**Hand-over after the visit to the garden retailer**

The customer sells to people who keep a dog of up to 15 kg in a yard or on a balcony. They want a wooden dog house with a pitched roof, a door that can be locked, a side window, and shade over doorway and window that closes against rain. They expect 3,000 a year. The walls and the roof are to show wood.

**Size**
- With the shades closed it must fit a space 1,000 long, 850 wide and 900 mm high.
- Lying area at least 600 by 450 mm. Doorway at least 280 mm wide and, in its middle, 400 mm high.
- Nothing but the feet within 50 mm of the ground, which is often wet.
- No more than 16 kg, so that one person can shift it.

**Use**
- The floor carries 450 N, three times the dog.
- The locked door holds a 200 N push from inside, and a dog can't rattle it open.
- Either open shade takes 50 N anywhere on its outer edge.
- With the door locked and the shades closed, at least 140 cm² stays open to the air.
- The floor comes out for washing, without tools and with the house standing.
- No nail or screw point and no cut metal edge may reach the dog. It will chew the wood.
- It stands out all year. The wood's moisture will swing by about 8 points, and nothing may split or jam.

**Delivery**
- It travels flat, with no piece over 1,000 by 700 mm. The buyer puts it together with a screwdriver.

**Cost and maker**
- Works cost is to stay under 60 euros.
- The maker is a joinery shop. It doesn't form metal, and it can't supply profiled strip in lengths under four times its width.

The designer's answer:

**What the brief comes down to**

Three things pull against each other: 16 kg, a floor for 450 N, and wood that moves with the weather. The load cases are 450 N on the floor, 200 N outward on the door, and 50 N on a shade's outer edge.

**1. Nine flat pieces**

A house glued up in the works would be about 810 by 760 by 810 mm and can't meet the 1,000 by 700 limit. I split it into four walls, two floor halves, two roof slopes and a ridge. The buyer drives 26 screws: 16 at the corners, 6 into the ridge and 4 between roof and walls.

**2. Lapped cedar boards**

Plywood walls would need fewer pieces. The walls cover about 1.1 m², so 10 mm plywood at 600 kg/m³ weighs some 2.4 kg more than cedar at 380. Cedar also resists rot.

- Boards are 10 thick and cover 74. Going to 12 would add 0.8 kg.
- A cedar board moves about 0.25% per point of moisture: 74 × 8 × 0.0025 = 1.5 mm. Each lap leaves that room.
- Two brads at most crossings, and no glue across the grain, let the boards move and stop the wall racking.

**3. Posts that are also the legs**

Each side wall has two 40 mm posts that run to the ground. Above 64 mm they are rebated by 10, so the side boards stand on a shoulder. The gable walls screw onto the posts.

**4. A floor that leaves by the doorway**

A one-piece floor of 610 by 516 can't pass on edge through a doorway 445 high. Two halves of 516 by 304 can. Each lies loose on both side ledges and on a seat on the gable rail, and has a 22 mm finger hole.

The boards are 11 thick and span 490 between ledges. With 450 N at mid-span, shared by four boards, the stress is 450 × 490 / 4 / (4 × 74.5 × 11² / 6) = 9 MPa. One board alone would see 37 MPa, too near the strength of knotty wood, so two battens tie the four together.

**5. A door that swings out**

An inward door would sweep 320 mm of a 610 mm floor and stop against a lying dog. This one swings out to 187°, clear of the doorway.

- The leaf is 320 by 360, with 3 mm at the sides and bottom. Its frame is 30 deep, with dowelled joints.
- The grille sits in the door's upper part because the lowered front shade ends 3 mm above the door and leaves it open. Between its bars are 220 × 101 mm, and the mesh there, of 1.2 mm wire about 12 apart, is 81% open: 180 cm². Expanded mesh would show the dog the slit edges of its strands, so this one is round wire, welded into a closed rim.
- A bought barrel bolt has 18 mm of stroke, with 13 in the keeper. Its knob drops into a notch, so shaking along the rod can't draw it. The keeper's 8 mm bore still takes the 6 mm rod when the door sags.
- A push close to the bolt puts nearly all 200 N on two keeper screws: 100 N each, or up to twice that if the rod bears at the keeper's edge and tilts it. At an assumed 6 N/mm², each holds 3 × 14.5 × 6 = 260 N. A push close to a hinge is worse: the fixed leaf levers on its edge, 16 from the pin and 6 from its two screws, so each takes up to 200 × 16 / 6 / 2 = 267 N. They must be longer.

**6. A surround that grips the board ends**

The jambs are L-shaped and cover the cut ends of the boards. A post behind each jamb is screwed to it, with the boards between. An outward pull presses the post against the backs of the boards, so the brads in that post aren't drawn.

**7. Shades held by chains**

A friction stay would have to hold 50 N × 185 mm = 9 Nm on the side shade, which is costly hardware. A prop under the front one would stand in the door's way. I use hinged flaps, each held level by one bought chain. Unhooked, they fall shut by their own weight.

- The side chain acts on a lever of about 91 mm, so it carries 50 × 185 / 91 = 102 N.
- That load sits 6 mm out on a 4 mm hook: 102 × 6 / 6.3 = 97 MPa. The hook's plain shank takes the bending, with the thread behind it.
- The front hook lies in a notch, so the door opens under the lowered flap.

**8. A bare board roof**

The pitch is 37.5°. Tongued and grooved boards run down the slope, and the room behind each tongue drains at the eave. The boards are 10 thick: two 3 mm lips and a 4 mm groove. Their upper ends lie in loose grooves in the ridge, which covers the joint between the slopes. The eaves reach 81 mm past the side walls. The roof sits 19 mm forward, so more of it shelters the doorway. Its screws are driven from inside, so only brads pass through the weather face.

**Making**

- Wall boards, roof boards and frame strips: moulded in a few constant sections, then sawn. This serves the cost aim.
- Short wall and door boards, such as those of 117 beside the doorway: under the four-width limit, so several are parted from one longer strip on the router.
- Gable boards: sawn to the slope. Door notches are routed, with 6 mm inside corners.
- Posts, rails and stiles: planed, sawn and drilled; grooves are routed.
- Flaps: grain along the hinge line, edges rounded, notch and groove routed.
- Finish: clear varnish, yet to be proved safe to chew, on the built panels.
- Bought: hinges, bolt, mesh, chains, split rings, hooks, eyes, dowels, screws and brads. Screws and brads are stainless, since damp wood corrodes zinc. Hinges and bolt are plated and lacquered, which is cheaper.

**Assembly**

In the works:
1. Dowel the side frames and brad on their boards; fit the window.
2. Build the gable walls on their inner frames; add the door surround.
3. Glue up the door, pin its mesh under beads, and hang it.
4. Hang both flaps.
5. Brad the floor halves and roof slopes to their battens.

At home:
1. Screw the rear wall, then the front wall, to the side walls.
2. Lower in the floor.
3. Screw both slopes to the ridge, set the roof on, and drive four screws from inside.
4. Join the chains to their eyes and hook them up.

**Check against the brief**

- Space: met; 814 by 761 by 808 with the flaps down, in 1,000 by 850 by 900.
- Wood on show: met; walls and roof are cedar boards under clear varnish.
- Lying area: met; 610 by 516, for 600 by 450.
- Doorway: met; 315 clear beside the door stop, 445 high in the middle, for 280 and 400.
- Ground clearance: met; 56, for 50, under the floor battens, the lowest pieces but the legs.
- Mass: to be tested; about 0.037 m³ of cedar is 14.0 kg, and 0.7 kg of hardware brings it to 14.7 before varnish. That is why the roof boards are 10 mm and the floor is 610 long. Roof boards of 12 would add 0.72 m² × 0.002 × 380 = 0.5 kg. Another 60 of depth, along which walls, floor and roof have 0.032 m² of section, would add 0.032 × 0.06 × 380 = 0.7 kg. Up to 16 there is 1.3 kg left, of which 8 points of damp take 14.0 / 1.12 × 0.08 = 1.0 kg and the varnish may take the rest.
- Floor, 450 N: to be tested; 9 MPa if four boards share it. A load on one board reaches the others only at the battens, 120 from mid-span, so that case must be worked out first.
- Door, 200 N: to be tested, once the hinge screws in the jamb are longer; only the keeper's sum leaves a margin.
- Rattling: to be tested; the notch blocks the stroke.
- Shades, 50 N: to be tested, at the corner far from the chain. One chain a flap saves hardware but leaves the twist to the hinge screws, whose pull is still to be calculated.
- Air: met; the door's mesh leaves 0.81 × 222 = 180 cm² between the bars, for 140, clear of the lowered shade.
- Rain: met at the window, where a flap of 300 by 185 covers an opening of 240 by 120. **Missed** at the doorway: the lowered shade leaves the grille uncovered. It needs a louvre that still leaves 140 cm² open.
- Washing: met; the halves lift out by hand.
- Points and edges: **missed**; at least 2 mm of wood covers each point, but a dog may chew through to them. The mesh has no cut edge to show: its wires are round and end in the welds of the rim, under the beads. The stamped edges of hinges and bolt lie open outside, so these must be bought with rounded edges. Every brad and screw must end deeper than a dog chews. That depth has to be tested; shorter ones hold less, and thicker wood weighs more.
- Chewing: to be tested, on the varnish chosen.
- Weather: to be tested. Most joints have room to swell, but the door's lowest board is glued across its width, and a bare board roof sheds rain and isn't sealed. That board must be glued over only part of its width, and a roof that leaks needs a membrane.
- Flat delivery: met; the ridge is the longest piece at 814, and the widest panel is 600 across, within 1,000 by 700.
- Screwdriver assembly: met; the house is joined by screws, and the chains by split rings that a screwdriver can open. The last four screws are reached through the doorway.
- Cost: not costed; wood, work and the mesh must be priced before release. Few sections, bought hardware and brads serve it.

**Points within reach of teeth**

The model that follows still has the thinly covered points. They hold up its release, as they can cut the dog. So do the door's hinge screws and its uncovered grille, and so does the weight, until a varnished house, weighed damp, comes to 16 kg or less.

design.py (build123d, millimetres) builds the pieces and their assembly, and ends with product, the parts list, where each made piece names the folder of its shop programs. Part 1 of 2:

FILE: design.py
from collections import defaultdict
from math import asin, atan2, cos, degrees, hypot, radians, sin, sqrt, tan

from build123d import *


WOOD = "cedar"

# Body. Walls are laid out as seen from outside: x along the wall, y up, z outward from the boards' face.
WIDTH, DEPTH, LEG = 600, 670, 64
BOARD, THICK_BOARD = 10, 12  # walls and roof; door and flaps
COURSE, BASE_COURSE, VEE = 74, 42, 1.5
LAP, SWELL = 7, 1.5  # stepped lap of the boards, and their room to swell by 8 points of moisture
PLAY = 2  # between panels, and round the frames in their openings
CORNER_R = 6  # routed inside corners
POST = 40
CORE = POST - BOARD  # what the rebate leaves of a post
BATTEN, BATTEN_W, RAIL_H = 18, 24, 20  # inner framing
SEAT, FLOOR_Z, FLOOR_T = 15, 85, 11  # the floor's seat on a ledge, its height and thickness
END_SEAT, TOP_RAIL_Z = 12, 485  # the floor's seat on a gable rail; the top rail's lowest edge
CORNER_X = WIDTH / 2 - BOARD - CORE / 2
INNER_X = WIDTH / 2 - POST - PLAY
STUD_X = INNER_X - BATTEN / 2
SIDE_L, RAIL_L = DEPTH - 2 * BOARD, DEPTH - 2 * (BOARD + POST)
RAIL_Z, SEAT_Z = LEG + RAIL_H, FLOOR_Z - FLOOR_T
SEAM = [LEG] + [LEG + BASE_COURSE + i * COURSE for i in range(9)]  # lower edges of the gable boards
SIDE_SEAM = [LEG + i * COURSE for i in range(6)]
LOW_SCREW_Z, HIGH_SCREW_Z, SCREWED_COURSES = 81, 504, (2, 4)
FLOOR_BOARDS, FLOOR_PITCH = 4, 76.5  # in each of two halves, which lift out on edge through the doorway
FLOOR_GAP = 2  # drains, and is too narrow for a claw
FLOOR_BATTEN_X, FLOOR_BATTEN_L, FINGER_X, FINGER_D = 120, 280, 190, 22
PLAQUE_W, PLAQUE_H, PLAQUE_T, PLAQUE_Z = 70, 48, 4, 654

# Roof
HEIGHT, PITCH = 810, 37.5
RIDGE, RIDGE_L, RIDGE_R = 50, 814, 4
ROOF_SEAT = 31  # from the ridge's lowest corner up to the roof's face
RIDGE_GROOVE_W, RIDGE_GROOVE_D, RIDGE_GROOVE_UP, RIDGE_LAP = 13, 8, 25.5, 7  # loose grooves that keep rain off the boards' ends
SLOPE_L, ROOF_BOARDS, ROOF_COURSE, ROOF_Y = 452, 11, 72, -19
LIP, ROOF_TONGUE_T, ROOF_TONGUE_L, ROOF_GROOVE_D = 3, 3.8, 8, 9  # tongue and groove of the roof boards
RIDGE_GROOVE_L = ROOF_BOARDS * ROOF_COURSE
ROOF_L = RIDGE_GROOVE_L - SWELL
EAVE_BATTEN_W, EAVE_BATTEN_T, EAVE_BATTEN_AT = 22, 11, 404  # thick enough to keep the brads' points inside the roof boards
WALL_BATTEN_AT, RIDGE_BATTEN_W = 349, 25
ROOF_SCREW_Y, RIDGE_SCREW_Y, RIDGE_SCREW_UP = (-195, 195), (-234, 18, 270), 14  # all driven from inside
ROOF_BATTEN_L = SIDE_L - PLAY
RIDGE_Z, KEEL_Z = HEIGHT - RIDGE / sqrt(2), HEIGHT - hypot(RIDGE, RIDGE)  # its middle and its lowest corner
ROOF_X0, ROOF_Z0 = ROOF_SEAT / sqrt(2), KEEL_Z + ROOF_SEAT / sqrt(2)
RIDGE_BEVEL = tan(radians(45 - PITCH))
GABLE_DROP, FRAME_DROP = BOARD + SWELL, BOARD + BATTEN  # gable edge and framing, below the roof's face
PEAK_Z = 752

# Door surround and window frame
FRAME_W, FRAME_D, PROUD = 30, 30, 12
DOOR_LINING, WINDOW_LINING = 18, 10  # the rib that stands in the wall
DOORWAY_W, SILL_Z, SPRING_Z, HEAD_Z = 326, 102, 479, 547
HEAD_L, JAMB_L, SHOULDER_L = DOORWAY_W - 2 * (HEAD_Z - SPRING_Z), SPRING_Z - SILL_Z, (HEAD_Z - SPRING_Z) * sqrt(2)
JAMB_Z = (SILL_Z + SPRING_Z) / 2
JAMB_BOARD_L = (WIDTH - DOORWAY_W) / 2 - DOOR_LINING - PLAY
WINDOW_W, WINDOW_H, WINDOW_Z = 240, 120, 289
WINDOW_BOARD_L = (SIDE_L - WINDOW_W) / 2 - WINDOW_LINING - PLAY
WINDOW_BATTEN_X, WINDOW_BATTEN_L = WINDOW_W / 2 + WINDOW_LINING + BATTEN_W / 2, 290
DOOR_POST_W, DOOR_POST_SCREWS = 44, (-126, -42, 42, 126)  # behind each jamb and the boards beside it
DOOR_POST_L, DOOR_POST_Z, DOOR_POST_LAP = SEAM[7] - RAIL_Z, (SEAM[7] + RAIL_Z) / 2, BOARD + BATTEN + PROUD - FRAME_D
STOP_W = 11  # the stop behind the door
MITRE, SHOULDER_MITRE = 45, 22.5

# Door
DOOR_GAP, DOOR_H, STILE, BARS = 3, 360, 20, 3
DOOR_W, DOOR_Z = DOORWAY_W - 2 * DOOR_GAP, SILL_Z + DOOR_GAP
RAIL_W, STILE_X, STILE_L = DOOR_W - 2 * STILE, (DOOR_W - STILE) / 2, DOOR_H - STILE
MID_RAIL_Z = 324
BAR_L = DOOR_Z + STILE_L - MID_RAIL_Z - STILE
GRILLE_Z = MID_RAIL_Z + STILE + BAR_L / 2
DOOR_SEAM = [DOOR_Z, MID_RAIL_Z - 2 * COURSE, MID_RAIL_Z - COURSE]
GROOVE_W, GROOVE_D, TONGUE_T, TONGUE_L = 6, 6, 5.8, 5.5
MESH_PITCH, STRAND, RIM_D, RIM_R = 12, 1.2, 2, 3  # round wire in a closed rim
BEAD_W, BEAD_T, BEAD_REBATE, BEAD_BRAD, MESH_LAP = 10, 6, 4, 6.5, 3.5  # strips that pin the mesh and cover its rim

# Butt hinges on the door, tee hinges on the flaps
HINGE_L, LEAF_W, LEAF_T, KNUCKLE_R, PIN_D = 50, 16, 1.5, 3, 3
HINGE_HOLES, HINGE_HOLE_OUT = (-19, 19), 10
LEAF_HOLES = [(x, HINGE_HOLE_OUT) for x in HINGE_HOLES]
STRAP_L, STRAP_TIP, STRAP_HOLES = 60, 14, [*LEAF_HOLES, (0, HINGE_HOLE_OUT), (0, 50)]  # under the flap
DOOR_HINGE_X, DOOR_HINGE_Z = (DOORWAY_W - DOOR_GAP) / 2, (160, 408)
DOOR_OPEN = 187  # where the door meets the corner of the house

# Flaps and chains
FRONT_FLAP_L, FRONT_FLAP_W = DOORWAY_W + 2 * FRAME_W, 104  # let down, it ends 3 above the door
SIDE_FLAP_L, SIDE_FLAP_W = WINDOW_W + 2 * FRAME_W, 185
FLAP_R, FLAP_HINGE_X, FLAP_GROOVE = 2, 78, 4
FRONT_HINGE_DROP, SIDE_HINGE_DROP = 5, 2  # of the hinge pins under the top of their frame
LIFT = 3  # degrees of a flap that slacken its chain enough to pass the hook's prong
FRONT_SLIDE, FRONT_UNHOOK = 5.5, 10  # the front chain slides out and swings up
SIDE_TIP, SPARE_TIP, SIDE_UNHOOK = 55, 10, 7  # the side chain's hooked link is tipped upright and swung aside
FRONT_RAISED, SIDE_RAISED, FRONT_HELD_UP = -24, -52, 20  # the flaps meet the roof, once the front chain is held out of the way
FRONT_SHUT = 90 + degrees(asin(2 * KNUCKLE_R / (FRONT_FLAP_W - FLAP_R)))
SIDE_SHUT = 90 + degrees(asin(2 * KNUCKLE_R / (WINDOW_H + 2 * FRAME_W - SIDE_HINGE_DROP)))
FRONT_HANG, SIDE_HANG = 79, 90  # slope of an unhooked chain; the front one leans on its flap
FRONT_FLAP_Z = HEAD_Z + FRAME_W - FRONT_HINGE_DROP
SIDE_FLAP_Z = WINDOW_Z + WINDOW_H / 2 + FRAME_W - SIDE_HINGE_DROP
LINK_PITCH, LINK_GAP, LINK_WIRE = 15, 7.2, 1.5
FRONT_LINKS, FRONT_SPARE, SIDE_LINKS, SIDE_SPARE = 11, 2, 12, 7  # the first of each chain is a split ring
FRONT_SPARE_AT, SIDE_SPARE_AT = (-3.5, 0, 2.8), (-3.6, -2.8, 0)  # where they hang in the hooked link
WIRE, EYE_R, EYE_THREAD = 4, 6, 20  # screw eyes
HOOK_OUT, HOOK_PRONG, HOOK_R = 15, 9, 3  # square screw hooks; the prong stands up, so a slack chain stays on
HOOK_IN, HOOK_PLAIN = 35, 15  # in the wood: the plain shank takes the bending, the thread lies behind it
NOTCH_W, NOTCH_D = 24, HOOK_OUT + WIRE / 2  # keeps the front hook out of the door's way
SIDE_HOOK_AT, LINK_ON_HOOK = 135, 6
FRONT_PAST, SIDE_PAST = 2.6, WIRE / 2  # of the hooked link's slot beyond the middle of the shank

# Bolt and fasteners
BOLT_L, BOLT_W, BOLT_X, BOLT_Z = 60, 26, -129, 321
BOLT_HOLES = [(x, y) for x in (-22, 22) for y in (9, -9)]
ROD_D, ROD_L, ROD_OUT, BORE_R, BARREL_T = 6, 64, 19, 3.2, 1.2
KNOB_X, KNOB_L, KNOB_D, STEM_D, KNOB_TURN, STROKE = -3, 17, 6, 3, 60, 18
KEEPER_L, KEEPER_X = 14, -172
KEEPER_BORE_R = 4  # still takes the rod when the door has sagged or swollen
ROD_Z, BARREL_R = LEAF_T + BORE_R, BORE_R + BARREL_T
DOWEL_D, DOWEL_L, DOWEL_X = 6, 24, (-7, 7)
LEDGE_DOWELS, TOP_DOWELS = list(zip((73, 73), DOWEL_X)), list(zip((519, 509), DOWEL_X))  # height, and outward
MID_DOWEL_Z = 337
SCREW_PLAY = 0.5
BRADS = {"Short brad": (1.2, 18), "Brad": (1.6, 25), "Long brad": (1.2, 35)}  # 18 and 16 gauge
BRAD_HEAD, BRAD_SET = 1.8, 0.5  # width of the T head in diameters; the nailer sets it under the face
BRAD_PAIR, FLOOR_PAIR = (-18, 18), (-12, 12)  # boards are not glued: two brads a crossing let them move and stop racking
BRAD_END, FLANGE_BRAD = 16, 25  # from a board's end, and from a frame's inner edge
PEAK_BRAD, EAVE_BRAD_Z, TOP_RAIL_BRAD_Z = (30, 710), 494, 501
# Countersunk wood screws: diameter and length
SCREWS = {"Corner screw": (5, 35), "Wall screw": (3.5, 30), "Roof screw": (4, 45), "Door screw": (3, 16), "Flap screw": (3, 10)}

FRONT = Plane((0, -DEPTH / 2, 0), x_dir=(1, 0, 0), z_dir=(0, -1, 0)).location
RIGHT = Plane((WIDTH / 2, 0, 0), x_dir=(0, 1, 0), z_dir=(1, 0, 0)).location
HALF_TURN = Rot(0, 0, 180)
REAR, LEFT = HALF_TURN * FRONT, HALF_TURN * RIGHT
SLOPE = Pos(ROOF_X0, 0, ROOF_Z0) * Rot(0, PITCH, 0)  # x runs down the roof, z out of its face
UPRIGHT, OVER = Rot(0, 0, 90), Rot(0, 180, 0)


def roof_z(x, drop):
    """Height, at x, of the plane that lies drop under the roof's face."""
    return ROOF_Z0 - (abs(x) - ROOF_X0) * tan(radians(PITCH)) - drop / cos(radians(PITCH))


def roof_x(z, drop):
    return (roof_z(0, drop) - z) / tan(radians(PITCH))


def eye_z(links, past, seat, flap_z):
    """Height of the eye from which a taut run of links holds a flap level."""
    run = EYE_R - WIRE / 2 + links * LINK_PITCH - past
    return flap_z + seat.Y + sqrt(run**2 - (PROUD + KNUCKLE_R + seat.X - EYE_OUT) ** 2)


def brad_heights(seams):
    """Two brads in the full thickness of each of these courses."""
    return [z + (LAP + COURSE - SWELL) / 2 + n for z in seams for n in BRAD_PAIR]


def bar_places(opening):
    return [(i - (BARS - 1) / 2) * (opening + STILE) / (BARS + 1) for i in range(BARS)]


def bead_brads(width, height):
    """Round an opening: over and under each bay between its bars, and two at each end."""
    bays = [(i - BARS / 2) * (width + STILE) / (BARS + 1) for i in range(BARS + 1)]
    return [(x, side * (height / 2 + BEAD_BRAD)) for side in (-1, 1) for x in bays] + [
        (side * (width / 2 + BEAD_BRAD), y) for side in (-1, 1) for y in (-height / 3, height / 3)]


EYE_OUT = EYE_R + WIRE / 2
# Where each chain bears on its hook: out and up from the flap's hinge pin
SIDE_SEAT = Vector(SIDE_HOOK_AT, KNUCKLE_R + THICK_BOARD / 2)
FRONT_SEAT = Vector(FRONT_FLAP_W - NOTCH_D + LINK_ON_HOOK, SIDE_SEAT.Y)
FRONT_EYE = (0, eye_z(FRONT_LINKS, FRONT_PAST, FRONT_SEAT, FRONT_FLAP_Z))
SIDE_EYE = (SIDE_FLAP_L / 2 + LINK_ON_HOOK, eye_z(SIDE_LINKS, SIDE_PAST, SIDE_SEAT, SIDE_FLAP_Z))
STUD_L = roof_z(STUD_X, FRAME_DROP + BATTEN_W) - RAIL_Z
STIFFENER_TOP = roof_z(BATTEN_W / 2, FRAME_DROP)
FRONT_STIFFENER_L, REAR_STIFFENER_L = STIFFENER_TOP - HEAD_Z - DOOR_LINING, STIFFENER_TOP - RAIL_Z
GROW, SHIFT = DOOR_LINING + PLAY, (DOOR_LINING + PLAY) * tan(radians(SHOULDER_MITRE))
OPENING = [(DOORWAY_W / 2 + GROW, SILL_Z - GROW), (DOORWAY_W / 2 + GROW, SPRING_Z + SHIFT),
           (HEAD_L / 2 + SHIFT, HEAD_Z + GROW)]  # the right half of the doorway in the boards
RAFTER_X = (INNER_X + BATTEN_W / 2) / 2
ROOF_BOARD_Y = [(i - (ROOF_BOARDS - 1) / 2) * ROOF_COURSE for i in range(ROOF_BOARDS)]
ROOF_BRAD_Y = [max(ROOF_Y + y + n, BRAD_END - ROOF_BATTEN_L / 2) for y in ROOF_BOARD_Y[1:-1] for n in BRAD_PAIR]
TOP_RAIL_H, TOP_RAIL_RISE = roof_z(WIDTH / 2 - BOARD, FRAME_DROP) - TOP_RAIL_Z, CORE * tan(radians(PITCH))
TOP_RAIL_T = TOP_RAIL_H * cos(radians(PITCH))
ROOF_SCREWS = [SLOPE * Pos(WALL_BATTEN_AT, y, -FRAME_DROP - TOP_RAIL_T) * OVER for y in ROOF_SCREW_Y]
FLAP_HINGE_HOLES = [side * FLAP_HINGE_X + x for side in (-1, 1) for x in HINGE_HOLES]
DOOR_HINGE_HOLES = [z + x for z in DOOR_HINGE_Z for x in HINGE_HOLES]


# Sections: y across a strip, z through it, its face at z = 0

def plain(width, thick):
    return [(-width / 2, 0), (-width / 2, -thick), (width / 2, -thick), (width / 2, 0)]


def lapped(cover, thick=BOARD, lip=True, tongue=True):
    """Shiplap: the lip of a board sheds water over the tongue of the one below."""
    top, mid = cover - SWELL * tongue, -thick / 2
    lower = [(0, mid), (LAP, mid), (LAP, -thick)] if lip else [(0, -thick)]
    upper = [(top + LAP, -thick), (top + LAP, mid), (top, mid)] if tongue else [(top, -thick)]
    return [(VEE, 0), (0, -VEE), *lower, *upper, (top, -VEE), (top - VEE, 0)]


def matched(groove=True, tongue=True):
    """Tongue and groove. The room behind the tongue breaks the creep of water and drains it at the eave."""
    top, back = ROOF_COURSE - SWELL, -BOARD
    upper, lower = (back + ROOF_TONGUE_T) / 2, (back - ROOF_TONGUE_T) / 2
    slot = [(0, -LIP), (ROOF_GROOVE_D, -LIP), (ROOF_GROOVE_D, back + LIP), (0, back + LIP)]
    rib = [(top, lower), (top + ROOF_TONGUE_L, lower), (top + ROOF_TONGUE_L, upper), (top, upper)]
    return [(0, 0), *slot * groove, (0, back), (top, back), *rib * tongue, (top, 0)]


def stepped(near, far, near_thick, far_thick):
    """An L, whose thickness changes at near."""
    return [(0, 0), (0, -near_thick), (near, -near_thick), (near, -far_thick), (far, -far_thick), (far, 0)]


WALL_SECTION, BASE_SECTION = lapped(COURSE), lapped(BASE_COURSE, lip=False)
PEAK_SECTION = lapped(PEAK_Z - SEAM[9], tongue=False)
DOOR_SECTIONS = [lapped(DOOR_SEAM[1] - DOOR_Z, THICK_BOARD, lip=False), lapped(COURSE, THICK_BOARD),
                 lapped(COURSE, THICK_BOARD, tongue=False)]
ROOF_SECTION, FIRST_VERGE_SECTION, LAST_VERGE_SECTION = matched(), matched(groove=False), matched(tongue=False)
SURROUND_SECTION, WINDOW_SECTION = [stepped(lining, FRAME_W, FRAME_D, PROUD) for lining in (DOOR_LINING, WINDOW_LINING)]
CASING_SECTION = [(y + FRAME_W / 2, z) for y, z in plain(FRAME_W, PROUD)]
LINING_SECTION = [(y + DOOR_LINING / 2, z - PROUD) for y, z in plain(DOOR_LINING, FRAME_D - PROUD)]
DOOR_POST_SECTION = stepped(DOOR_LINING, DOOR_POST_W, DOOR_POST_LAP, BATTEN)
LEDGE_SECTION = stepped(SEAT_Z - LEG, FLOOR_Z - LEG, CORE + SEAT, CORE)
GABLE_RAIL_SECTION = stepped(SEAT_Z - LEG, RAIL_H, BATTEN + END_SEAT, BATTEN)
BEAD_SECTION = stepped(BEAD_REBATE, BEAD_W, BEAD_T - RIM_D, BEAD_T)
TOP_RAIL_SECTION = [(0, 0), (TOP_RAIL_RISE, -CORE), (TOP_RAIL_RISE + TOP_RAIL_H, -CORE), (TOP_RAIL_H, 0)]
RIDGE_BATTEN_SECTION = [(y + (z - BOARD) * RIDGE_BEVEL + RIDGE_BATTEN_W / 2, z) for y, z in plain(RIDGE_BATTEN_W, BATTEN)]


# Features, each added to the part that is being built

def strip(section, length, ease=0):
    """A length of planed or moulded stock along x, centred."""
    with BuildSketch(Plane.YZ) as profile:
        Polygon(*section, align=None)
        if ease:
            fillet(profile.vertices(), ease)
    extrude(profile.sketch, amount=length / 2, both=True)


def saw_off(x, y, angle):
    """Takes away what lies beyond a cut through (x, y) that faces angle from +x."""
    split(bisect_by=Plane((x, y, 0), z_dir=(cos(radians(angle)), sin(radians(angle)), 0)), keep=Keep.BOTTOM)


def mitred_strip(section, length, start, end):
    """A side of a frame; length is that of its inner edge."""
    strip(section, length + 2 * FRAME_W)
    saw_off(-length / 2, 0, 180 + start)
    saw_off(length / 2, 0, -end)


def gable_ends(course, sides=(-1, 1), x=0):
    """Cuts a board, whose origin stands at x in its course, to the slope of the roof."""
    for side in sides:
        saw_off(-x, roof_z(0, GABLE_DROP) - SEAM[course], 90 - side * PITCH)


def doorway(course, x=0):
    """Cuts the opening for the door surround."""
    with BuildSketch(Plane((-x, -SEAM[course], 0))) as opening:
        Polygon(*OPENING, *[(-u, v) for u, v in reversed(OPENING)], align=None)
        fillet(opening.vertices(), CORNER_R)
    extrude(opening.sketch, amount=-BOARD, mode=Mode.SUBTRACT)


def screw_holes(screw, places, depth=BOARD):
    """Countersunk clearance holes."""
    d = SCREWS[screw][0]
    with Locations(*places):
        CounterSinkHole((d + SCREW_PLAY) / 2, d, depth, 90)


def pilots(screw, places, through):
    """Pilot holes for a screw that first passes through so much of other pieces."""
    d, length = SCREWS[screw]
    with Locations(*places):
        Hole(round(0.7 * d, 1) / 2, length - through + 0.5)


def wire_pilot(place, depth):
    with Locations(place):
        Hole(round(0.7 * WIRE, 1) / 2, depth + 0.5)


def dowel_holes(places):
    with Locations(*places):
        Hole(DOWEL_D / 2, DOWEL_L / 2 + 0.5)


def end_dowel_holes(length, points):
    """In both ends, at these points of the section."""
    dowel_holes([Pos(end * length / 2, y, z) * Rot(0, end * 90, 0) for end in (-1, 1) for y, z in points])


def edge_dowel_holes(xs, y, side, across=DOWEL_X):
    """In the edge at y of a door or window rail; side is the way that edge faces."""
    dowel_holes([Pos(x, y, z - FRAME_D / 2) * Rot(-side * 90, 0, 0) for x in xs for z in across])


def plain_piece(section, length, ease=0):
    with BuildPart() as part:
        strip(section, length, ease)
    return part.part


# Side walls

def make_post(hand):
    """Stands along x from the ground; hand is the side, in y, on which the gable wall lies."""
    with BuildPart() as part:
        with BuildSketch(Plane.YZ):
            with Locations((0, -POST / 2)):
                Rectangle(POST, POST)
        extrude(amount=roof_z(WIDTH / 2 - POST, FRAME_DROP))
        top = Plane((roof_z(WIDTH / 2, FRAME_DROP), 0, 0), z_dir=(cos(radians(PITCH)), 0, sin(radians(PITCH))))
        split(bisect_by=top, keep=Keep.BOTTOM)
        with Locations((LEG, 0, 0)):  # rebate: the side boards stand on its shoulder
            Box(HEIGHT, POST, BOARD, align=(Align.MIN, Align.CENTER, Align.MAX), mode=Mode.SUBTRACT)
        face = Pos(0, hand * POST / 2, CORNER_X - WIDTH / 2) * Rot(-hand * 90, 0, 0)
        pilots("Corner screw", [Pos(z, 0, 0) * face for z in (LOW_SCREW_Z, HIGH_SCREW_Z)], BOARD)
        pilots("Wall screw", [Pos(SEAM[i] + COURSE / 2, 0, 0) * face for i in SCREWED_COURSES], BOARD)
        dowel_holes([Pos(z, -hand * POST, x) * face for z, x in LEDGE_DOWELS + TOP_DOWELS])
    return part.part


def make_left_post():
    return make_post(1)


def make_right_post():
    return make_post(-1)

def make_floor_ledge():
    with BuildPart() as part:
        strip(LEDGE_SECTION, RAIL_L)
        end_dowel_holes(RAIL_L, [(z - LEG, x - CORE / 2) for z, x in LEDGE_DOWELS])
    return part.part


def make_left_top_rail():
    with BuildPart() as part:
        strip(TOP_RAIL_SECTION, RAIL_L)
        end_dowel_holes(RAIL_L, [(z - TOP_RAIL_Z, x - CORE / 2) for z, x in TOP_DOWELS])
        screw_holes("Roof screw", [(RIGHT * Pos(0, TOP_RAIL_Z, -BOARD)).inverse() * p for p in ROOF_SCREWS], TOP_RAIL_T)
    return part.part


def make_right_top_rail():
    with BuildPart() as part:
        add(make_left_top_rail())
        wire_pilot((SIDE_EYE[0], SIDE_EYE[1] - TOP_RAIL_Z), EYE_THREAD - BOARD)
    return part.part


def make_side_board():
    return plain_piece(WALL_SECTION, SIDE_L)

def make_eye_board():
    with BuildPart() as part:
        strip(WALL_SECTION, SIDE_L)
        wire_pilot((SIDE_EYE[0], SIDE_EYE[1] - SIDE_SEAM[5]), BOARD)
    return part.part


def make_window_board():
    return plain_piece(WALL_SECTION, WINDOW_BOARD_L)


def make_window_sill():
    with BuildPart() as part:
        mitred_strip(WINDOW_SECTION, WINDOW_W, MITRE, MITRE)
        edge_dowel_holes(bar_places(WINDOW_W), 0, -1, DOWEL_X[1:])
    return part.part


def make_window_jamb():
    with BuildPart() as part:
        mitred_strip(WINDOW_SECTION, WINDOW_H, MITRE, MITRE)
    return part.part


def make_window_head():
    with BuildPart() as part:
        add(make_window_sill())
        pilots("Flap screw", [(x, FRAME_W - SIDE_HINGE_DROP - HINGE_HOLE_OUT) for x in FLAP_HINGE_HOLES], LEAF_T)
    return part.part


def make_bar(length, across):
    with BuildPart() as part:
        strip(plain(STILE, FRAME_D), length)
        end_dowel_holes(length, [(0, z - FRAME_D / 2) for z in across])
    return part.part


def make_window_bar():
    return make_bar(WINDOW_H, DOWEL_X[1:])


def make_window_batten():
    return plain_piece(plain(BATTEN_W, BATTEN), WINDOW_BATTEN_L)


def make_long_window_bead():
    return plain_piece(BEAD_SECTION, WINDOW_W + 2 * BEAD_W)


def make_short_window_bead():
    return plain_piece(BEAD_SECTION, WINDOW_H)


# Gable walls

def make_gable_rail():
    return plain_piece(GABLE_RAIL_SECTION, 2 * INNER_X)


def make_stud():
    with BuildPart() as part:
        strip(plain(BATTEN, BATTEN), STUD_L + BATTEN)
        saw_off(-STUD_L / 2, 0, 180)
        saw_off(STUD_L / 2, 0, -PITCH)
    return part.part


def make_rafter():
    length = (INNER_X - BATTEN_W / 2) / cos(radians(PITCH))
    with BuildPart() as part:
        strip(plain(BATTEN_W, BATTEN), length + BATTEN_W)
        saw_off(-length / 2, 0, 180 + PITCH)
        saw_off(length / 2, 0, PITCH)
    return part.part


def make_front_stiffener():
    with BuildPart() as part:
        strip(plain(BATTEN_W, BATTEN), FRONT_STIFFENER_L)
        wire_pilot((FRONT_EYE[1] - STIFFENER_TOP + FRONT_STIFFENER_L / 2, 0), EYE_THREAD - BOARD)
    return part.part


def make_rear_stiffener():
    return plain_piece(plain(BATTEN_W, BATTEN), REAR_STIFFENER_L)


def make_rear_base_board():
    with BuildPart() as part:
        strip(BASE_SECTION, WIDTH)
        screw_holes("Corner screw", [(x, LOW_SCREW_Z - LEG) for x in (-CORNER_X, CORNER_X)])
    return part.part


def make_front_base_board():
    with BuildPart() as part:
        add(make_rear_base_board())
        doorway(0)
    return part.part


def make_rear_board():
    return plain_piece(WALL_SECTION, WIDTH)


def make_screwed_rear_board():
    with BuildPart() as part:
        strip(WALL_SECTION, WIDTH)
        screw_holes("Wall screw", [(x, COURSE / 2) for x in (-CORNER_X, CORNER_X)])
    return part.part


def make_rear_eave_board():
    with BuildPart() as part:
        strip(WALL_SECTION, WIDTH)
        gable_ends(6)
        screw_holes("Corner screw", [(x, HIGH_SCREW_Z - SEAM[6]) for x in (-CORNER_X, CORNER_X)])
    return part.part


def make_jamb_board():
    return plain_piece(WALL_SECTION, JAMB_BOARD_L)


def make_screwed_jamb_board(side):
    with BuildPart() as part:
        strip(WALL_SECTION, JAMB_BOARD_L)
        screw_holes("Wall screw", [(side * (CORNER_X - (WIDTH - JAMB_BOARD_L) / 2), COURSE / 2)])
    return part.part


def make_left_jamb_board():
    return make_screwed_jamb_board(-1)


def make_right_jamb_board():
    return make_screwed_jamb_board(1)


def make_shoulder_board(side):
    x = side * WIDTH / 4
    with BuildPart() as part:
        strip(WALL_SECTION, WIDTH / 2)
        gable_ends(6, [side], x)
        doorway(6, x)
        screw_holes("Corner screw", [(side * CORNER_X - x, HIGH_SCREW_Z - SEAM[6])])
    return part.part


def make_left_shoulder_board():
    return make_shoulder_board(-1)


def make_right_shoulder_board():
    return make_shoulder_board(1)


def make_lower_gable_board():
    with BuildPart() as part:
        strip(WALL_SECTION, WIDTH)
        gable_ends(7)
    return part.part


def make_lintel_board():
    with BuildPart() as part:
        add(make_lower_gable_board())
        doorway(7)
    return part.part


def make_upper_gable_board():
    with BuildPart() as part:
        strip(WALL_SECTION, WIDTH)
        gable_ends(8)
    return part.part


def make_rear_peak_board():
    with BuildPart() as part:
        strip(PEAK_SECTION, WIDTH)
        gable_ends(9)
        with BuildSketch():  # the seat of the ridge
            with Locations((0, RIDGE_Z - SEAM[9])):
                RectangleRounded(RIDGE, RIDGE, RIDGE_R, rotation=45)
        extrude(amount=-BOARD, mode=Mode.SUBTRACT)
    return part.part


def make_front_peak_board():
    with BuildPart() as part:
        add(make_rear_peak_board())
        wire_pilot((0, FRONT_EYE[1] - SEAM[9]), BOARD)
    return part.part


def make_plaque():
    return plain_piece(plain(PLAQUE_H, PLAQUE_T), PLAQUE_W)


def make_door_sill():
    with BuildPart() as part:
        mitred_strip(SURROUND_SECTION, DOORWAY_W, MITRE, MITRE)
    return part.part


def make_jamb(start, end, up, hardware):
    """up is the way along x that it stands."""
    with BuildPart() as part:
        mitred_strip(SURROUND_SECTION, JAMB_L, start, end)
        pilots("Door screw", [(up * (z - JAMB_Z), y) for z, y in hardware], LEAF_T)
        back = Pos(up * (DOOR_POST_Z - JAMB_Z), DOOR_LINING / 2, -FRAME_D) * OVER
        pilots("Wall screw", [back * Pos(x, 0) for x in DOOR_POST_SCREWS], DOOR_POST_LAP)
    return part.part


def make_hinge_jamb():
    return make_jamb(SHOULDER_MITRE, MITRE, -1, [(z, HINGE_HOLE_OUT - DOOR_GAP / 2) for z in DOOR_HINGE_HOLES])


def make_keeper_jamb():
    return make_jamb(MITRE, SHOULDER_MITRE, 1, [(BOLT_Z + y, -KEEPER_X - DOORWAY_W / 2) for _, y in BOLT_HOLES[:2]])


def make_door_shoulder():
    with BuildPart() as part:
        mitred_strip(CASING_SECTION, SHOULDER_L, -MITRE, SHOULDER_MITRE)
    return part.part


def make_door_head():
    """Runs on over both shoulders, so that the hinge screws stand well in from its ends."""
    with BuildPart() as part:
        mitred_strip(CASING_SECTION, HEAD_L + 2 * FRAME_W * sqrt(2), -MITRE, -MITRE)
        pilots("Flap screw", [(x, FRAME_W - FRONT_HINGE_DROP - HINGE_HOLE_OUT) for x in FLAP_HINGE_HOLES], LEAF_T)
    return part.part


def make_lining(length):
    with BuildPart() as part:
        mitred_strip(LINING_SECTION, length, SHOULDER_MITRE, SHOULDER_MITRE)
    return part.part


def make_shoulder_lining():
    return make_lining(SHOULDER_L)


def make_head_lining():
    return make_lining(HEAD_L)


def make_door_post():
    """Screwed to the back of a jamb, it holds the wall boards between itself and the jamb's flange."""
    with BuildPart() as part:
        strip(DOOR_POST_SECTION, DOOR_POST_L)
        screw_holes("Wall screw", [(x, DOOR_LINING / 2) for x in DOOR_POST_SCREWS], DOOR_POST_LAP)
    return part.part


def make_door_stop():
    return plain_piece(plain(DOOR_POST_LAP, STOP_W), DOOR_H)


# Door

def make_stile(side):
    """Along x from the door's lower edge upward; side is the y of its grooved edge."""
    with BuildPart() as part:
        with BuildSketch(Plane.YZ):
            with Locations((0, -FRAME_D / 2)):
                Rectangle(STILE, FRAME_D)
        extrude(amount=STILE_L)
        with BuildSketch(Plane.XZ.offset(-side * STILE / 2)):  # stopped groove for the boards
            with Locations((0, GROOVE_W / 2 - THICK_BOARD)):
                SlotCenterToCenter(2 * (MID_RAIL_Z - DOOR_Z), GROOVE_W)
        extrude(amount=side * GROOVE_D, mode=Mode.SUBTRACT)
        edge_dowel_holes([MID_DOWEL_Z - DOOR_Z], side * STILE / 2, side)
        dowel_holes([Pos(STILE_L, 0, z - FRAME_D / 2) * Rot(0, 90, 0) for z in DOWEL_X])
        if side > 0:
            pilots("Door screw", [(z - DOOR_Z, STILE_X - DOOR_HINGE_X + HINGE_HOLE_OUT) for z in DOOR_HINGE_HOLES], LEAF_T)
        else:
            pilots("Door screw", [(BOLT_Z + y - DOOR_Z, -STILE_X - BOLT_X - x) for x, y in BOLT_HOLES[:2]], LEAF_T)
    return part.part


def make_hinge_stile():
    return make_stile(1)


def make_bolt_stile():
    return make_stile(-1)


def make_door_top_rail():
    with BuildPart() as part:
        strip(plain(STILE, FRAME_D), DOOR_W)
        edge_dowel_holes([-STILE_X, *bar_places(RAIL_W), STILE_X], -STILE / 2, -1)
    return part.part


def make_door_mid_rail():
    x, y = BOLT_HOLES[2]
    with BuildPart() as part:
        strip(plain(STILE, FRAME_D), RAIL_W)
        end_dowel_holes(RAIL_W, [(MID_DOWEL_Z - MID_RAIL_Z - STILE / 2, z - FRAME_D / 2) for z in DOWEL_X])
        edge_dowel_holes(bar_places(RAIL_W), STILE / 2, 1)
        pilots("Door screw", [(BOLT_X + x, BOLT_Z + y - MID_RAIL_Z - STILE / 2)], LEAF_T)
    return part.part


def make_door_bar():
    return make_bar(BAR_L, DOWEL_X)


def make_door_board(course):
    x, y = BOLT_HOLES[3]
    with BuildPart() as part:
        strip(DOOR_SECTIONS[course], RAIL_W + 2 * TONGUE_L)
        with GridLocations(RAIL_W + TONGUE_L, 0, 2, 1):  # tongues for the stiles
            Box(TONGUE_L, 3 * COURSE, 2 * (THICK_BOARD - TONGUE_T), mode=Mode.SUBTRACT)
        if course == 2:
            pilots("Flap screw", [(BOLT_X + x, BOLT_Z + y - DOOR_SEAM[2])], LEAF_T)
    return part.part


def make_lower_door_board():
    return make_door_board(0)


def make_middle_door_board():
    return make_door_board(1)


def make_upper_door_board():
    return make_door_board(2)


def make_long_door_bead():
    return plain_piece(BEAD_SECTION, RAIL_W + 2 * BEAD_W)


def make_short_door_bead():
    return plain_piece(BEAD_SECTION, BAR_L)


# Flaps: the hinged edge along x, the underside at z = 0

FRONT_HOOK = Pos(0, FRONT_FLAP_W - NOTCH_D, -THICK_BOARD / 2) * Rot(-90, 0, 90)
SIDE_HOOK = Pos(SIDE_FLAP_L / 2, SIDE_HOOK_AT, -THICK_BOARD / 2) * Rot(0, 90, 0)


def flap_board(length, width, hook):
    strip([(y + width / 2, z) for y, z in plain(width, THICK_BOARD)], length, FLAP_R)
    pilots("Flap screw", [(side * FLAP_HINGE_X + x, y) for side in (-1, 1) for x, y in STRAP_HOLES], LEAF_T)
    wire_pilot(hook, HOOK_IN)
    with Locations(hook):
        Hole(WIRE / 2, HOOK_PLAIN)


def make_front_flap():
    with BuildPart() as part:
        flap_board(FRONT_FLAP_L, FRONT_FLAP_W, FRONT_HOOK)
        with BuildSketch(), Locations((0, FRONT_FLAP_W)):
            RectangleRounded(NOTCH_W, 2 * NOTCH_D, CORNER_R)
        extrude(amount=-THICK_BOARD, mode=Mode.SUBTRACT)
    return part.part


def make_side_flap():
    with BuildPart() as part:
        flap_board(SIDE_FLAP_L, SIDE_FLAP_W, SIDE_HOOK)
        with Locations((0, SIDE_FLAP_W, -THICK_BOARD / 2)):  # the groove along its outer edge
            Box(SIDE_FLAP_L, 2 * FLAP_GROOVE, FLAP_GROOVE, mode=Mode.SUBTRACT)
    return part.part


# Floor and roof

def make_floor_board():
    return plain_piece(plain(FLOOR_PITCH - FLOOR_GAP, FLOOR_T), 2 * INNER_X)


def make_finger_board():
    """The floor board that a half is lifted by."""
    with BuildPart() as part:
        add(make_floor_board())
        with Locations((FINGER_X, 0)):
            Hole(FINGER_D / 2)
    return part.part


def make_floor_batten():
    return plain_piece(plain(BATTEN, BATTEN), FLOOR_BATTEN_L)


def make_roof_board(section=ROOF_SECTION):
    """Runs down the slope from x = 0, where it leaves the groove in the ridge."""
    with BuildPart() as part:
        with BuildSketch(Plane.YZ.offset(SLOPE_L)):
            Polygon(*section, align=None)
        extrude(amount=-SLOPE_L - RIDGE_LAP)
    return part.part


def make_first_verge_board():
    return make_roof_board(FIRST_VERGE_SECTION)


def make_last_verge_board():
    return make_roof_board(LAST_VERGE_SECTION)


def make_eave_batten():
    return plain_piece(plain(EAVE_BATTEN_W, EAVE_BATTEN_T), ROOF_L)


def make_wall_batten():
    with BuildPart() as part:
        strip(plain(BATTEN_W, BATTEN), ROOF_BATTEN_L)
        with Locations(*[(y, 0) for y in ROOF_SCREW_Y]):
            Hole(0.7 * SCREWS["Roof screw"][0] / 2)
    return part.part


RIDGE_BATTEN = SLOPE * Pos(0, 0, -BOARD) * Rot(0, 0, -90)
RIDGE_BEAM = Pos(0, ROOF_Y, RIDGE_Z) * Rot(0, 45, 0) * UPRIGHT
RIDGE_BATTEN_T = RIDGE_BATTEN_W * cos(radians(45 - PITCH))
RIDGE_SCREWS = [Pos(0, y, KEEL_Z) * Rot(0, 135, 0) * Pos(-RIDGE_SCREW_UP, 0, RIDGE_BATTEN_T) for y in RIDGE_SCREW_Y]


def make_ridge_batten():
    with BuildPart() as part:
        strip(RIDGE_BATTEN_SECTION, ROOF_BATTEN_L)
        screw_holes("Roof screw", [RIDGE_BATTEN.inverse() * p for p in RIDGE_SCREWS], RIDGE_BATTEN_T)
    return part.part


def make_ridge():
    with BuildPart() as part:
        with BuildSketch(Plane.YZ):
            RectangleRounded(RIDGE, RIDGE, RIDGE_R)
        extrude(amount=RIDGE_L / 2, both=True)
        for face in (Plane.XZ.offset(RIDGE / 2), Plane.XY.offset(-RIDGE / 2)):  # stopped grooves
            with BuildSketch(face):
                with Locations((0, RIDGE_GROOVE_UP - RIDGE / 2)):
                    SlotCenterToCenter(RIDGE_GROOVE_L, RIDGE_GROOVE_W)
            extrude(amount=RIDGE_GROOVE_D, both=True, mode=Mode.SUBTRACT)
        pilots("Roof screw", [RIDGE_BEAM.inverse() * turn * p * Pos(0, 0, -RIDGE_BATTEN_T)
                              for turn in (Rot(), HALF_TURN) for p in RIDGE_SCREWS], RIDGE_BATTEN_T)
    return part.part


# Bought parts

def make_screw(name):
    d, length = SCREWS[name]
    with BuildPart() as part:
        with BuildSketch(Plane.XZ):
            Polygon((0, 0), (0, -length), (d / 2, 1.2 * d - length), (d / 2, -d / 2), (d, 0), align=None)
        revolve(axis=Axis.Z)
        with PolarLocations(0, 2, angular_range=180):
            Box(d, d / 4, 0.8 * d, mode=Mode.SUBTRACT)
    return part.part

def make_brad(name):
    d, length = BRADS[name]
    with BuildPart() as part:
        with Locations((0, 0, -BRAD_SET)):
            Cylinder(d / 2, length, align=(Align.CENTER, Align.CENTER, Align.MAX))
            Box(BRAD_HEAD * d, d, d / 2, align=(Align.CENTER, Align.CENTER, Align.MAX))
    return part.part


def make_dowel():
    with BuildPart() as part:
        Cylinder(DOWEL_D / 2 - 0.03, DOWEL_L)  # tight in its hole, with flutes for the glue
        chamfer(part.edges().filter_by(GeomType.CIRCLE), 0.5)
    return part.part


def make_mesh(width, height):
    """Round wires for an opening of this size, welded to each other and into a closed rim."""
    w, h = width + 2 * MESH_LAP - RIM_D, height + 2 * MESH_LAP - RIM_D  # along the middle of the rim
    columns, rows = round(w / MESH_PITCH), round(h / MESH_PITCH)
    with BuildPart() as part:
        with BuildSketch(mode=Mode.PRIVATE) as middle:
            RectangleRounded(w, h, RIM_R)
        path = middle.wire()
        with BuildSketch(Plane(path @ 0, z_dir=path % 0)):
            Circle(RIM_D / 2)
        sweep(path=path)
        with Locations(*[(w * i / columns - w / 2, 0, -STRAND / 5) for i in range(1, columns)]):
            Cylinder(STRAND / 2, h, rotation=(90, 0, 0))
        with Locations(*[(0, h * i / rows - h / 2, STRAND / 5) for i in range(1, rows)]):
            Cylinder(STRAND / 2, w, rotation=(0, 90, 0))
    return part.part

def make_leaf(moving, strap=False):
    """Half of a hinge: the pin along x, the back of the leaf at z = -KNUCKLE_R."""
    side, knuckle = (1 if moving else -1), HINGE_L / 5
    with BuildPart() as part:
        with BuildSketch(Plane.XY.offset(-KNUCKLE_R)):
            with Locations((0, side * LEAF_W / 2)):
                Rectangle(HINGE_L, LEAF_W)
            if strap:
                Polygon((-HINGE_L / 2, LEAF_W), (HINGE_L / 2, LEAF_W), (STRAP_TIP / 2, STRAP_L), (-STRAP_TIP / 2, STRAP_L), align=None)
        extrude(amount=LEAF_T)
        Cylinder(KNUCKLE_R, HINGE_L, rotation=(0, 90, 0))
        with GridLocations(2 * knuckle, 0, 3 if moving else 2, 1):
            Box(knuckle + 0.1, 2 * KNUCKLE_R + 0.4, 2 * KNUCKLE_R, mode=Mode.SUBTRACT)
        if moving:
            Cylinder(PIN_D / 2 + 0.05, HINGE_L, rotation=(0, 90, 0), mode=Mode.SUBTRACT)
        else:
            Cylinder(PIN_D / 2, HINGE_L, rotation=(0, 90, 0))
        screw_holes("Door screw", [(x, side * y, LEAF_T - KNUCKLE_R) for x, y in (STRAP_HOLES if strap else LEAF_HOLES)], LEAF_T)
    return part.part


def make_barrel(length, bore_r, holes):
    """A plate with a barrel along x, as the bolt's case and its keeper have it."""
    with BuildPart() as part:
        with BuildSketch():
            RectangleRounded(length, BOLT_W, 2)
        extrude(amount=LEAF_T)
        with BuildSketch(Plane.YZ):
            with Locations((0, ROD_Z)):
                Circle(bore_r + BARREL_T)
                Rectangle(2 * (bore_r + BARREL_T), ROD_Z, align=(Align.CENTER, Align.MAX))
                Circle(bore_r, mode=Mode.SUBTRACT)
            split(bisect_by=Plane.ZX)
        extrude(amount=length / 2, both=True)
        screw_holes("Door screw", [(x, y, LEAF_T) for x, y in holes], LEAF_T)
    return part.part


def make_keeper():
    return make_barrel(KEEPER_L, KEEPER_BORE_R, [(0, y) for _, y in BOLT_HOLES[:2]])


def make_bolt_case():
    slot = STEM_D + 0.2
    with BuildPart() as part:
        add(make_barrel(BOLT_L, BORE_R, BOLT_HOLES))
        with BuildSketch(Plane.XY.offset(ROD_Z)):
            with Locations((KNOB_X + STROKE / 2, 0)):
                SlotCenterToCenter(STROKE, slot)
        extrude(amount=BARREL_R, mode=Mode.SUBTRACT)
        with BuildSketch(Plane.YZ.offset(KNOB_X)):  # the notch that the knob drops into
            with Locations((0, ROD_Z)):
                for angle in (0, KNOB_TURN / 2, KNOB_TURN):
                    Rectangle(STEM_D + 0.04, 2 * BARREL_R, angle, align=(Align.CENTER, Align.MIN))
        extrude(amount=slot / 2, both=True, mode=Mode.SUBTRACT)
    return part.part


def make_bolt_rod():
    """The rod along x, its knob along z at the origin."""
    with BuildPart() as part:
        with Locations((ROD_L / 2 - BOLT_L / 2 - ROD_OUT - KNOB_X, 0, 0)):
            Cylinder(ROD_D / 2, ROD_L, rotation=(0, 90, 0))
        chamfer(part.edges().filter_by(GeomType.CIRCLE), 1)
        Cylinder(STEM_D / 2, KNOB_L - KNOB_D / 2, align=(Align.CENTER, Align.CENTER, Align.MIN))
        with Locations((0, 0, KNOB_L - KNOB_D / 2)):
            Sphere(KNOB_D / 2)
    return part.part


def make_eye():
    with BuildPart() as part:
        with Locations((0, 0, EYE_OUT)):
            Torus(EYE_R, WIRE / 2, rotation=(0, 90, 0))
        with Locations((0, 0, WIRE / 4)):
            Cylinder(WIRE / 2, EYE_THREAD + WIRE / 4, align=(Align.CENTER, Align.CENTER, Align.MAX))
    return part.part


def make_hook():
    with BuildPart() as part:
        with BuildLine():
            FilletPolyline((0, 0, -HOOK_IN), (0, 0, HOOK_OUT), (HOOK_PRONG, 0, HOOK_OUT), radius=HOOK_R)
        with BuildSketch(Plane.XY.offset(-HOOK_IN)):
            Circle(WIRE / 2)
        sweep()
    return part.part


def make_link():
    """Its slot runs from x = 0 to the pitch."""
    with BuildPart() as part:
        with BuildSketch(mode=Mode.PRIVATE) as middle:
            with Locations((LINK_PITCH / 2, 0)):
                SlotOverall(LINK_PITCH + LINK_WIRE, LINK_GAP + LINK_WIRE)
        path = middle.wire()
        with BuildSketch(Plane(path @ 0, z_dir=path % 0)):
            Circle(LINK_WIRE / 2)
        sweep(path=path)
    return part.part


def make_split_ring():
    with BuildPart() as part:
        with Locations((LINK_PITCH / 2, 0)):
            Torus((LINK_PITCH + LINK_WIRE) / 2, LINK_WIRE / 2)
    return part.part


if __name__ == "__main__":
    places, joins = defaultdict(list), []

    def spot(place):
        return list(place.position)

    def heading(place, way):
        return [round(v, 6) + 0.0 for v in (place * Pos(way)).position - place.position]

    def put(piece, where, way=(0, 0, 1), travel=60):
        """Books copies of a piece; each comes from way, along its own axes. Gives the steps of assembly."""
        steps = {}
        for place in where if isinstance(where, list) else [where]:
            places[piece].append(place)
            source = heading(place, way)
            step = steps.setdefault(tuple(source), {"put": [], "from": source, "travel": travel})
            step["put"].append(f"{piece}-{len(places[piece])}")
        return list(steps.values())

    def lay(piece, where, way=(0, 0, 1), travel=60):
        """The same for copies that touch, one at a time."""
        return [step for place in where for step in put(piece, place, way, travel)]

    def nail(wall, points, brad="Brad"):
        return put(brad, [wall * Pos(point) for point in points])

    def copies(steps):
        return [name for step in steps for name in step.get("put", [])]

    def panel(name, steps, way, travel=120):
        return [{"group": name, "steps": steps}, {"put": ["@" + name], "from": list(way), "travel": travel}]

    def glue(first, second):
        """Waterproof glue, in the joints of the frames and along the grain."""
        joins.extend([a, b, "glue"] for a in first for b in second)

    def dowels(where, pieces):
        steps = put("Dowel", where)
        glue(copies(steps), pieces)
        return steps

    def side_frame(wall, top_rail):
        """Two posts, dowelled to the ledge and the top rail."""
        end = (RAIL_L + POST) / 2
        first = put("Left post", wall * Pos(-end, 0, 0) * UPRIGHT)
        ledge = put("Floor ledge", wall * Pos(0, LEG, -BOARD), (1, 0, 0))
        rail = put(top_rail, wall * Pos(0, TOP_RAIL_Z, -BOARD), (1, 0, 0))
        second = put("Right post", wall * Pos(end, 0, 0) * UPRIGHT, (0, -1, 0))
        pins = [[step for points, member in ((LEDGE_DOWELS, ledge), (TOP_DOWELS, rail))
                 for step in dowels([wall * Pos(x, z, CORNER_X - WIDTH / 2 + n) * Rot(0, 90, 0) for z, n in points], copies(post + member))]
                for x, post in ((-RAIL_L / 2, first), (RAIL_L / 2, second))]
        return first + pins[0] + ledge + rail + pins[1] + second

    def side_brads(wall):
        end = (RAIL_L + POST) / 2
        return nail(wall, [(x, z) for x in (-end, end) for z in brad_heights(SIDE_SEAM)]
                    + [(x, z) for x in (-RAIL_L / 3, 0, RAIL_L / 3) for z in (SEAT_Z, TOP_RAIL_BRAD_Z)])

    def mesh(kind, front, width, height, frame):
        """Mesh on the back of a frame, shut in by four rebated beads."""
        back = front * Pos(0, 0, -FRAME_D) * OVER
        long = [back * Rot(0, 0, a) * Pos(0, height / 2, BEAD_T) for a in (0, 180)]
        short = [back * Rot(0, 0, a) * Pos(0, width / 2, BEAD_T) for a in (90, 270)]
        beads = put(f"Long {kind} bead", long) + put(f"Short {kind} bead", short)
        joins.extend([bead, member, "glue"] for bead, member in zip(copies(beads), frame))
        return put(f"{kind.title()} mesh", back * Pos(0, 0, RIM_D / 2)) + beads + nail(back * Pos(0, 0, BEAD_T), bead_brads(width, height), "Short brad")

    def gable_frame(wall, stiffener, length):
        inside = wall * Pos(0, 0, -BOARD)
        back = OVER * Pos(0, 0, BATTEN)
        rafter_z = roof_z(RAFTER_X, FRAME_DROP + BATTEN_W / 2)
        return (put("Gable rail", inside * Pos(0, LEG))
                + put("Stud", [inside * flip * Pos(STUD_X, RAIL_Z + STUD_L / 2) * UPRIGHT for flip in (Rot(), back)])
                + put("Rafter", [inside * flip * Pos(RAFTER_X, rafter_z) * Rot(0, 0, -PITCH) for flip in (Rot(), back)])
                + put(stiffener, inside * Pos(0, STIFFENER_TOP - length / 2) * UPRIGHT))

    def gable_brads(wall, stiffened):
        on_rafter = [(roof_x(z, FRAME_DROP + BATTEN_W / 2), z) for z in brad_heights(SEAM[7:9])] + [PEAK_BRAD]
        half = [(STUD_X - BATTEN_W, SEAT_Z), *[(STUD_X, z) for z in brad_heights(SEAM[1:6])], (STUD_X, EAVE_BRAD_Z),
                (STUD_X, roof_z(STUD_X, FRAME_DROP + BATTEN_W / 2)), *on_rafter]
        return nail(wall, [(side * x, z) for side in (-1, 1) for x, z in half] + [(0, SEAM[i] + COURSE / 2) for i in stiffened])

    def gable_screws(wall):
        return (put("Corner screw", [wall * Pos(x, z) for x in (-CORNER_X, CORNER_X) for z in (LOW_SCREW_Z, HIGH_SCREW_Z)])
                + put("Wall screw", [wall * Pos(x, SEAM[i] + COURSE / 2) for x in (-CORNER_X, CORNER_X) for i in SCREWED_COURSES]))

    def hang(pins, turn, halves, screw, holes):
        """Hinges with their pins at these places, the moving leaves turned. Gives the steps, and the copies that move."""
        steps, moving = [], []
        for pin in pins:
            leaves = copies(put(halves[0], pin) + put(halves[1], pin * turn))
            steps.append({"put": leaves, "from": heading(pin, (0, -sin(radians(turn.orientation.X / 2)), 1)), "travel": 40})
            moving.append(leaves[1])
        fixed, loose = [put(screw, [pin * leaf * Pos(x, y, LEAF_T - KNUCKLE_R) for pin in pins for x, y in points], travel=20)
                        for leaf, points in ((HALF_TURN, LEAF_HOLES), (turn, holes))]
        return steps, fixed, loose, moving + copies(loose)

    def bar_dowels(middle, height, side, width, across, rail, bar):
        """Dowels in one end of each bar; middle is the middle of the opening, at half the frame's depth."""
        return [step for i, x in enumerate(bar_places(width), 1)
                for step in dowels([middle * Pos(x, side * height / 2, n) * Rot(-90, 0, 0) for n in across], [rail, f"{bar}-{i}"])]

    # Left wall
    left_wall = side_frame(LEFT, "Left top rail") + lay("Side board", [LEFT * Pos(0, z) for z in SIDE_SEAM]) + side_brads(LEFT)
    glue(["Floor ledge-1"], ["Side board-1"])
    glue(["Left top rail-1"], ["Side board-6"])

    # Right wall with its window
    face = RIGHT * Pos(0, WINDOW_Z, PROUD)
    core = face * Pos(0, 0, -FRAME_D / 2)
    window = (put("Window sill", face * HALF_TURN * Pos(0, WINDOW_H / 2))
              + bar_dowels(core, WINDOW_H, -1, WINDOW_W, DOWEL_X[1:], "Window sill-1", "Window bar")
              + put("Window bar", [face * Pos(x, 0) * UPRIGHT for x in bar_places(WINDOW_W)], (1, 0, 0))
              + put("Window jamb", [face * Rot(0, 0, a) * Pos(0, WINDOW_W / 2) for a in (90, -90)])
              + bar_dowels(core, WINDOW_H, 1, WINDOW_W, DOWEL_X[1:], "Window head-1", "Window bar")
              + put("Window head", face * Pos(0, WINDOW_H / 2), (0, 1, 0))
              + put("Brad", [core * Rot(0, 0, a) * Pos(x, WINDOW_H / 2 + WINDOW_LINING, DOWEL_X[0]) * Rot(-90, 0, 0)
                             for a in (0, 180) for x in bar_places(WINDOW_W)]))
    glue(["Window sill-1", "Window head-1"], ["Window jamb-1", "Window jamb-2"])
    right_wall = (side_frame(RIGHT, "Right top rail")
                  + put("Window batten", [RIGHT * Pos(side * WINDOW_BATTEN_X, WINDOW_Z, -BOARD) * UPRIGHT for side in (-1, 1)])
                  + lay("Side board", [RIGHT * Pos(0, z) for z in SIDE_SEAM[:2]])
                  + lay("Window board", [RIGHT * Pos(side * (SIDE_L - WINDOW_BOARD_L) / 2, z) for z in SIDE_SEAM[2:4] for side in (-1, 1)])
                  + put("Side board", RIGHT * Pos(0, SIDE_SEAM[4])) + put("Eye board", RIGHT * Pos(0, SIDE_SEAM[5])) + side_brads(RIGHT)
                  + nail(RIGHT, [(side * WINDOW_BATTEN_X, z) for side in (-1, 1) for z in brad_heights([SIDE_SEAM[1], SIDE_SEAM[4]])])
                  + panel("window", window, (1, 0, 0))
                  + nail(RIGHT, [(side * (WINDOW_W / 2 + FLANGE_BRAD), z, PROUD) for side in (-1, 1) for z in brad_heights(SIDE_SEAM[2:4])],
                         "Long brad")
                  + mesh("window", face, WINDOW_W, WINDOW_H, ["Window head-1", "Window sill-1", "Window jamb-2", "Window jamb-1"]))
    glue(["Floor ledge-2"], ["Side board-7"])
    glue(["Right top rail-1"], ["Eye board-1"])
    glue(["Window sill-1"], ["Side board-8"])
    glue(["Window head-1"], ["Side board-9"])

    # Rear wall
    courses = ["Rear base board", *["Screwed rear board" if i in SCREWED_COURSES else "Rear board" for i in range(1, 6)],
               "Rear eave board", "Lower gable board", "Upper gable board", "Rear peak board"]
    boards = [step for piece, z in zip(courses, SEAM) for step in put(piece, REAR * Pos(0, z))]
    feet = [(x, RAIL_Z + BRAD_END) for x in (-STUD_X, 0, STUD_X)]  # the base board and its rail hang on the studs and the stiffener
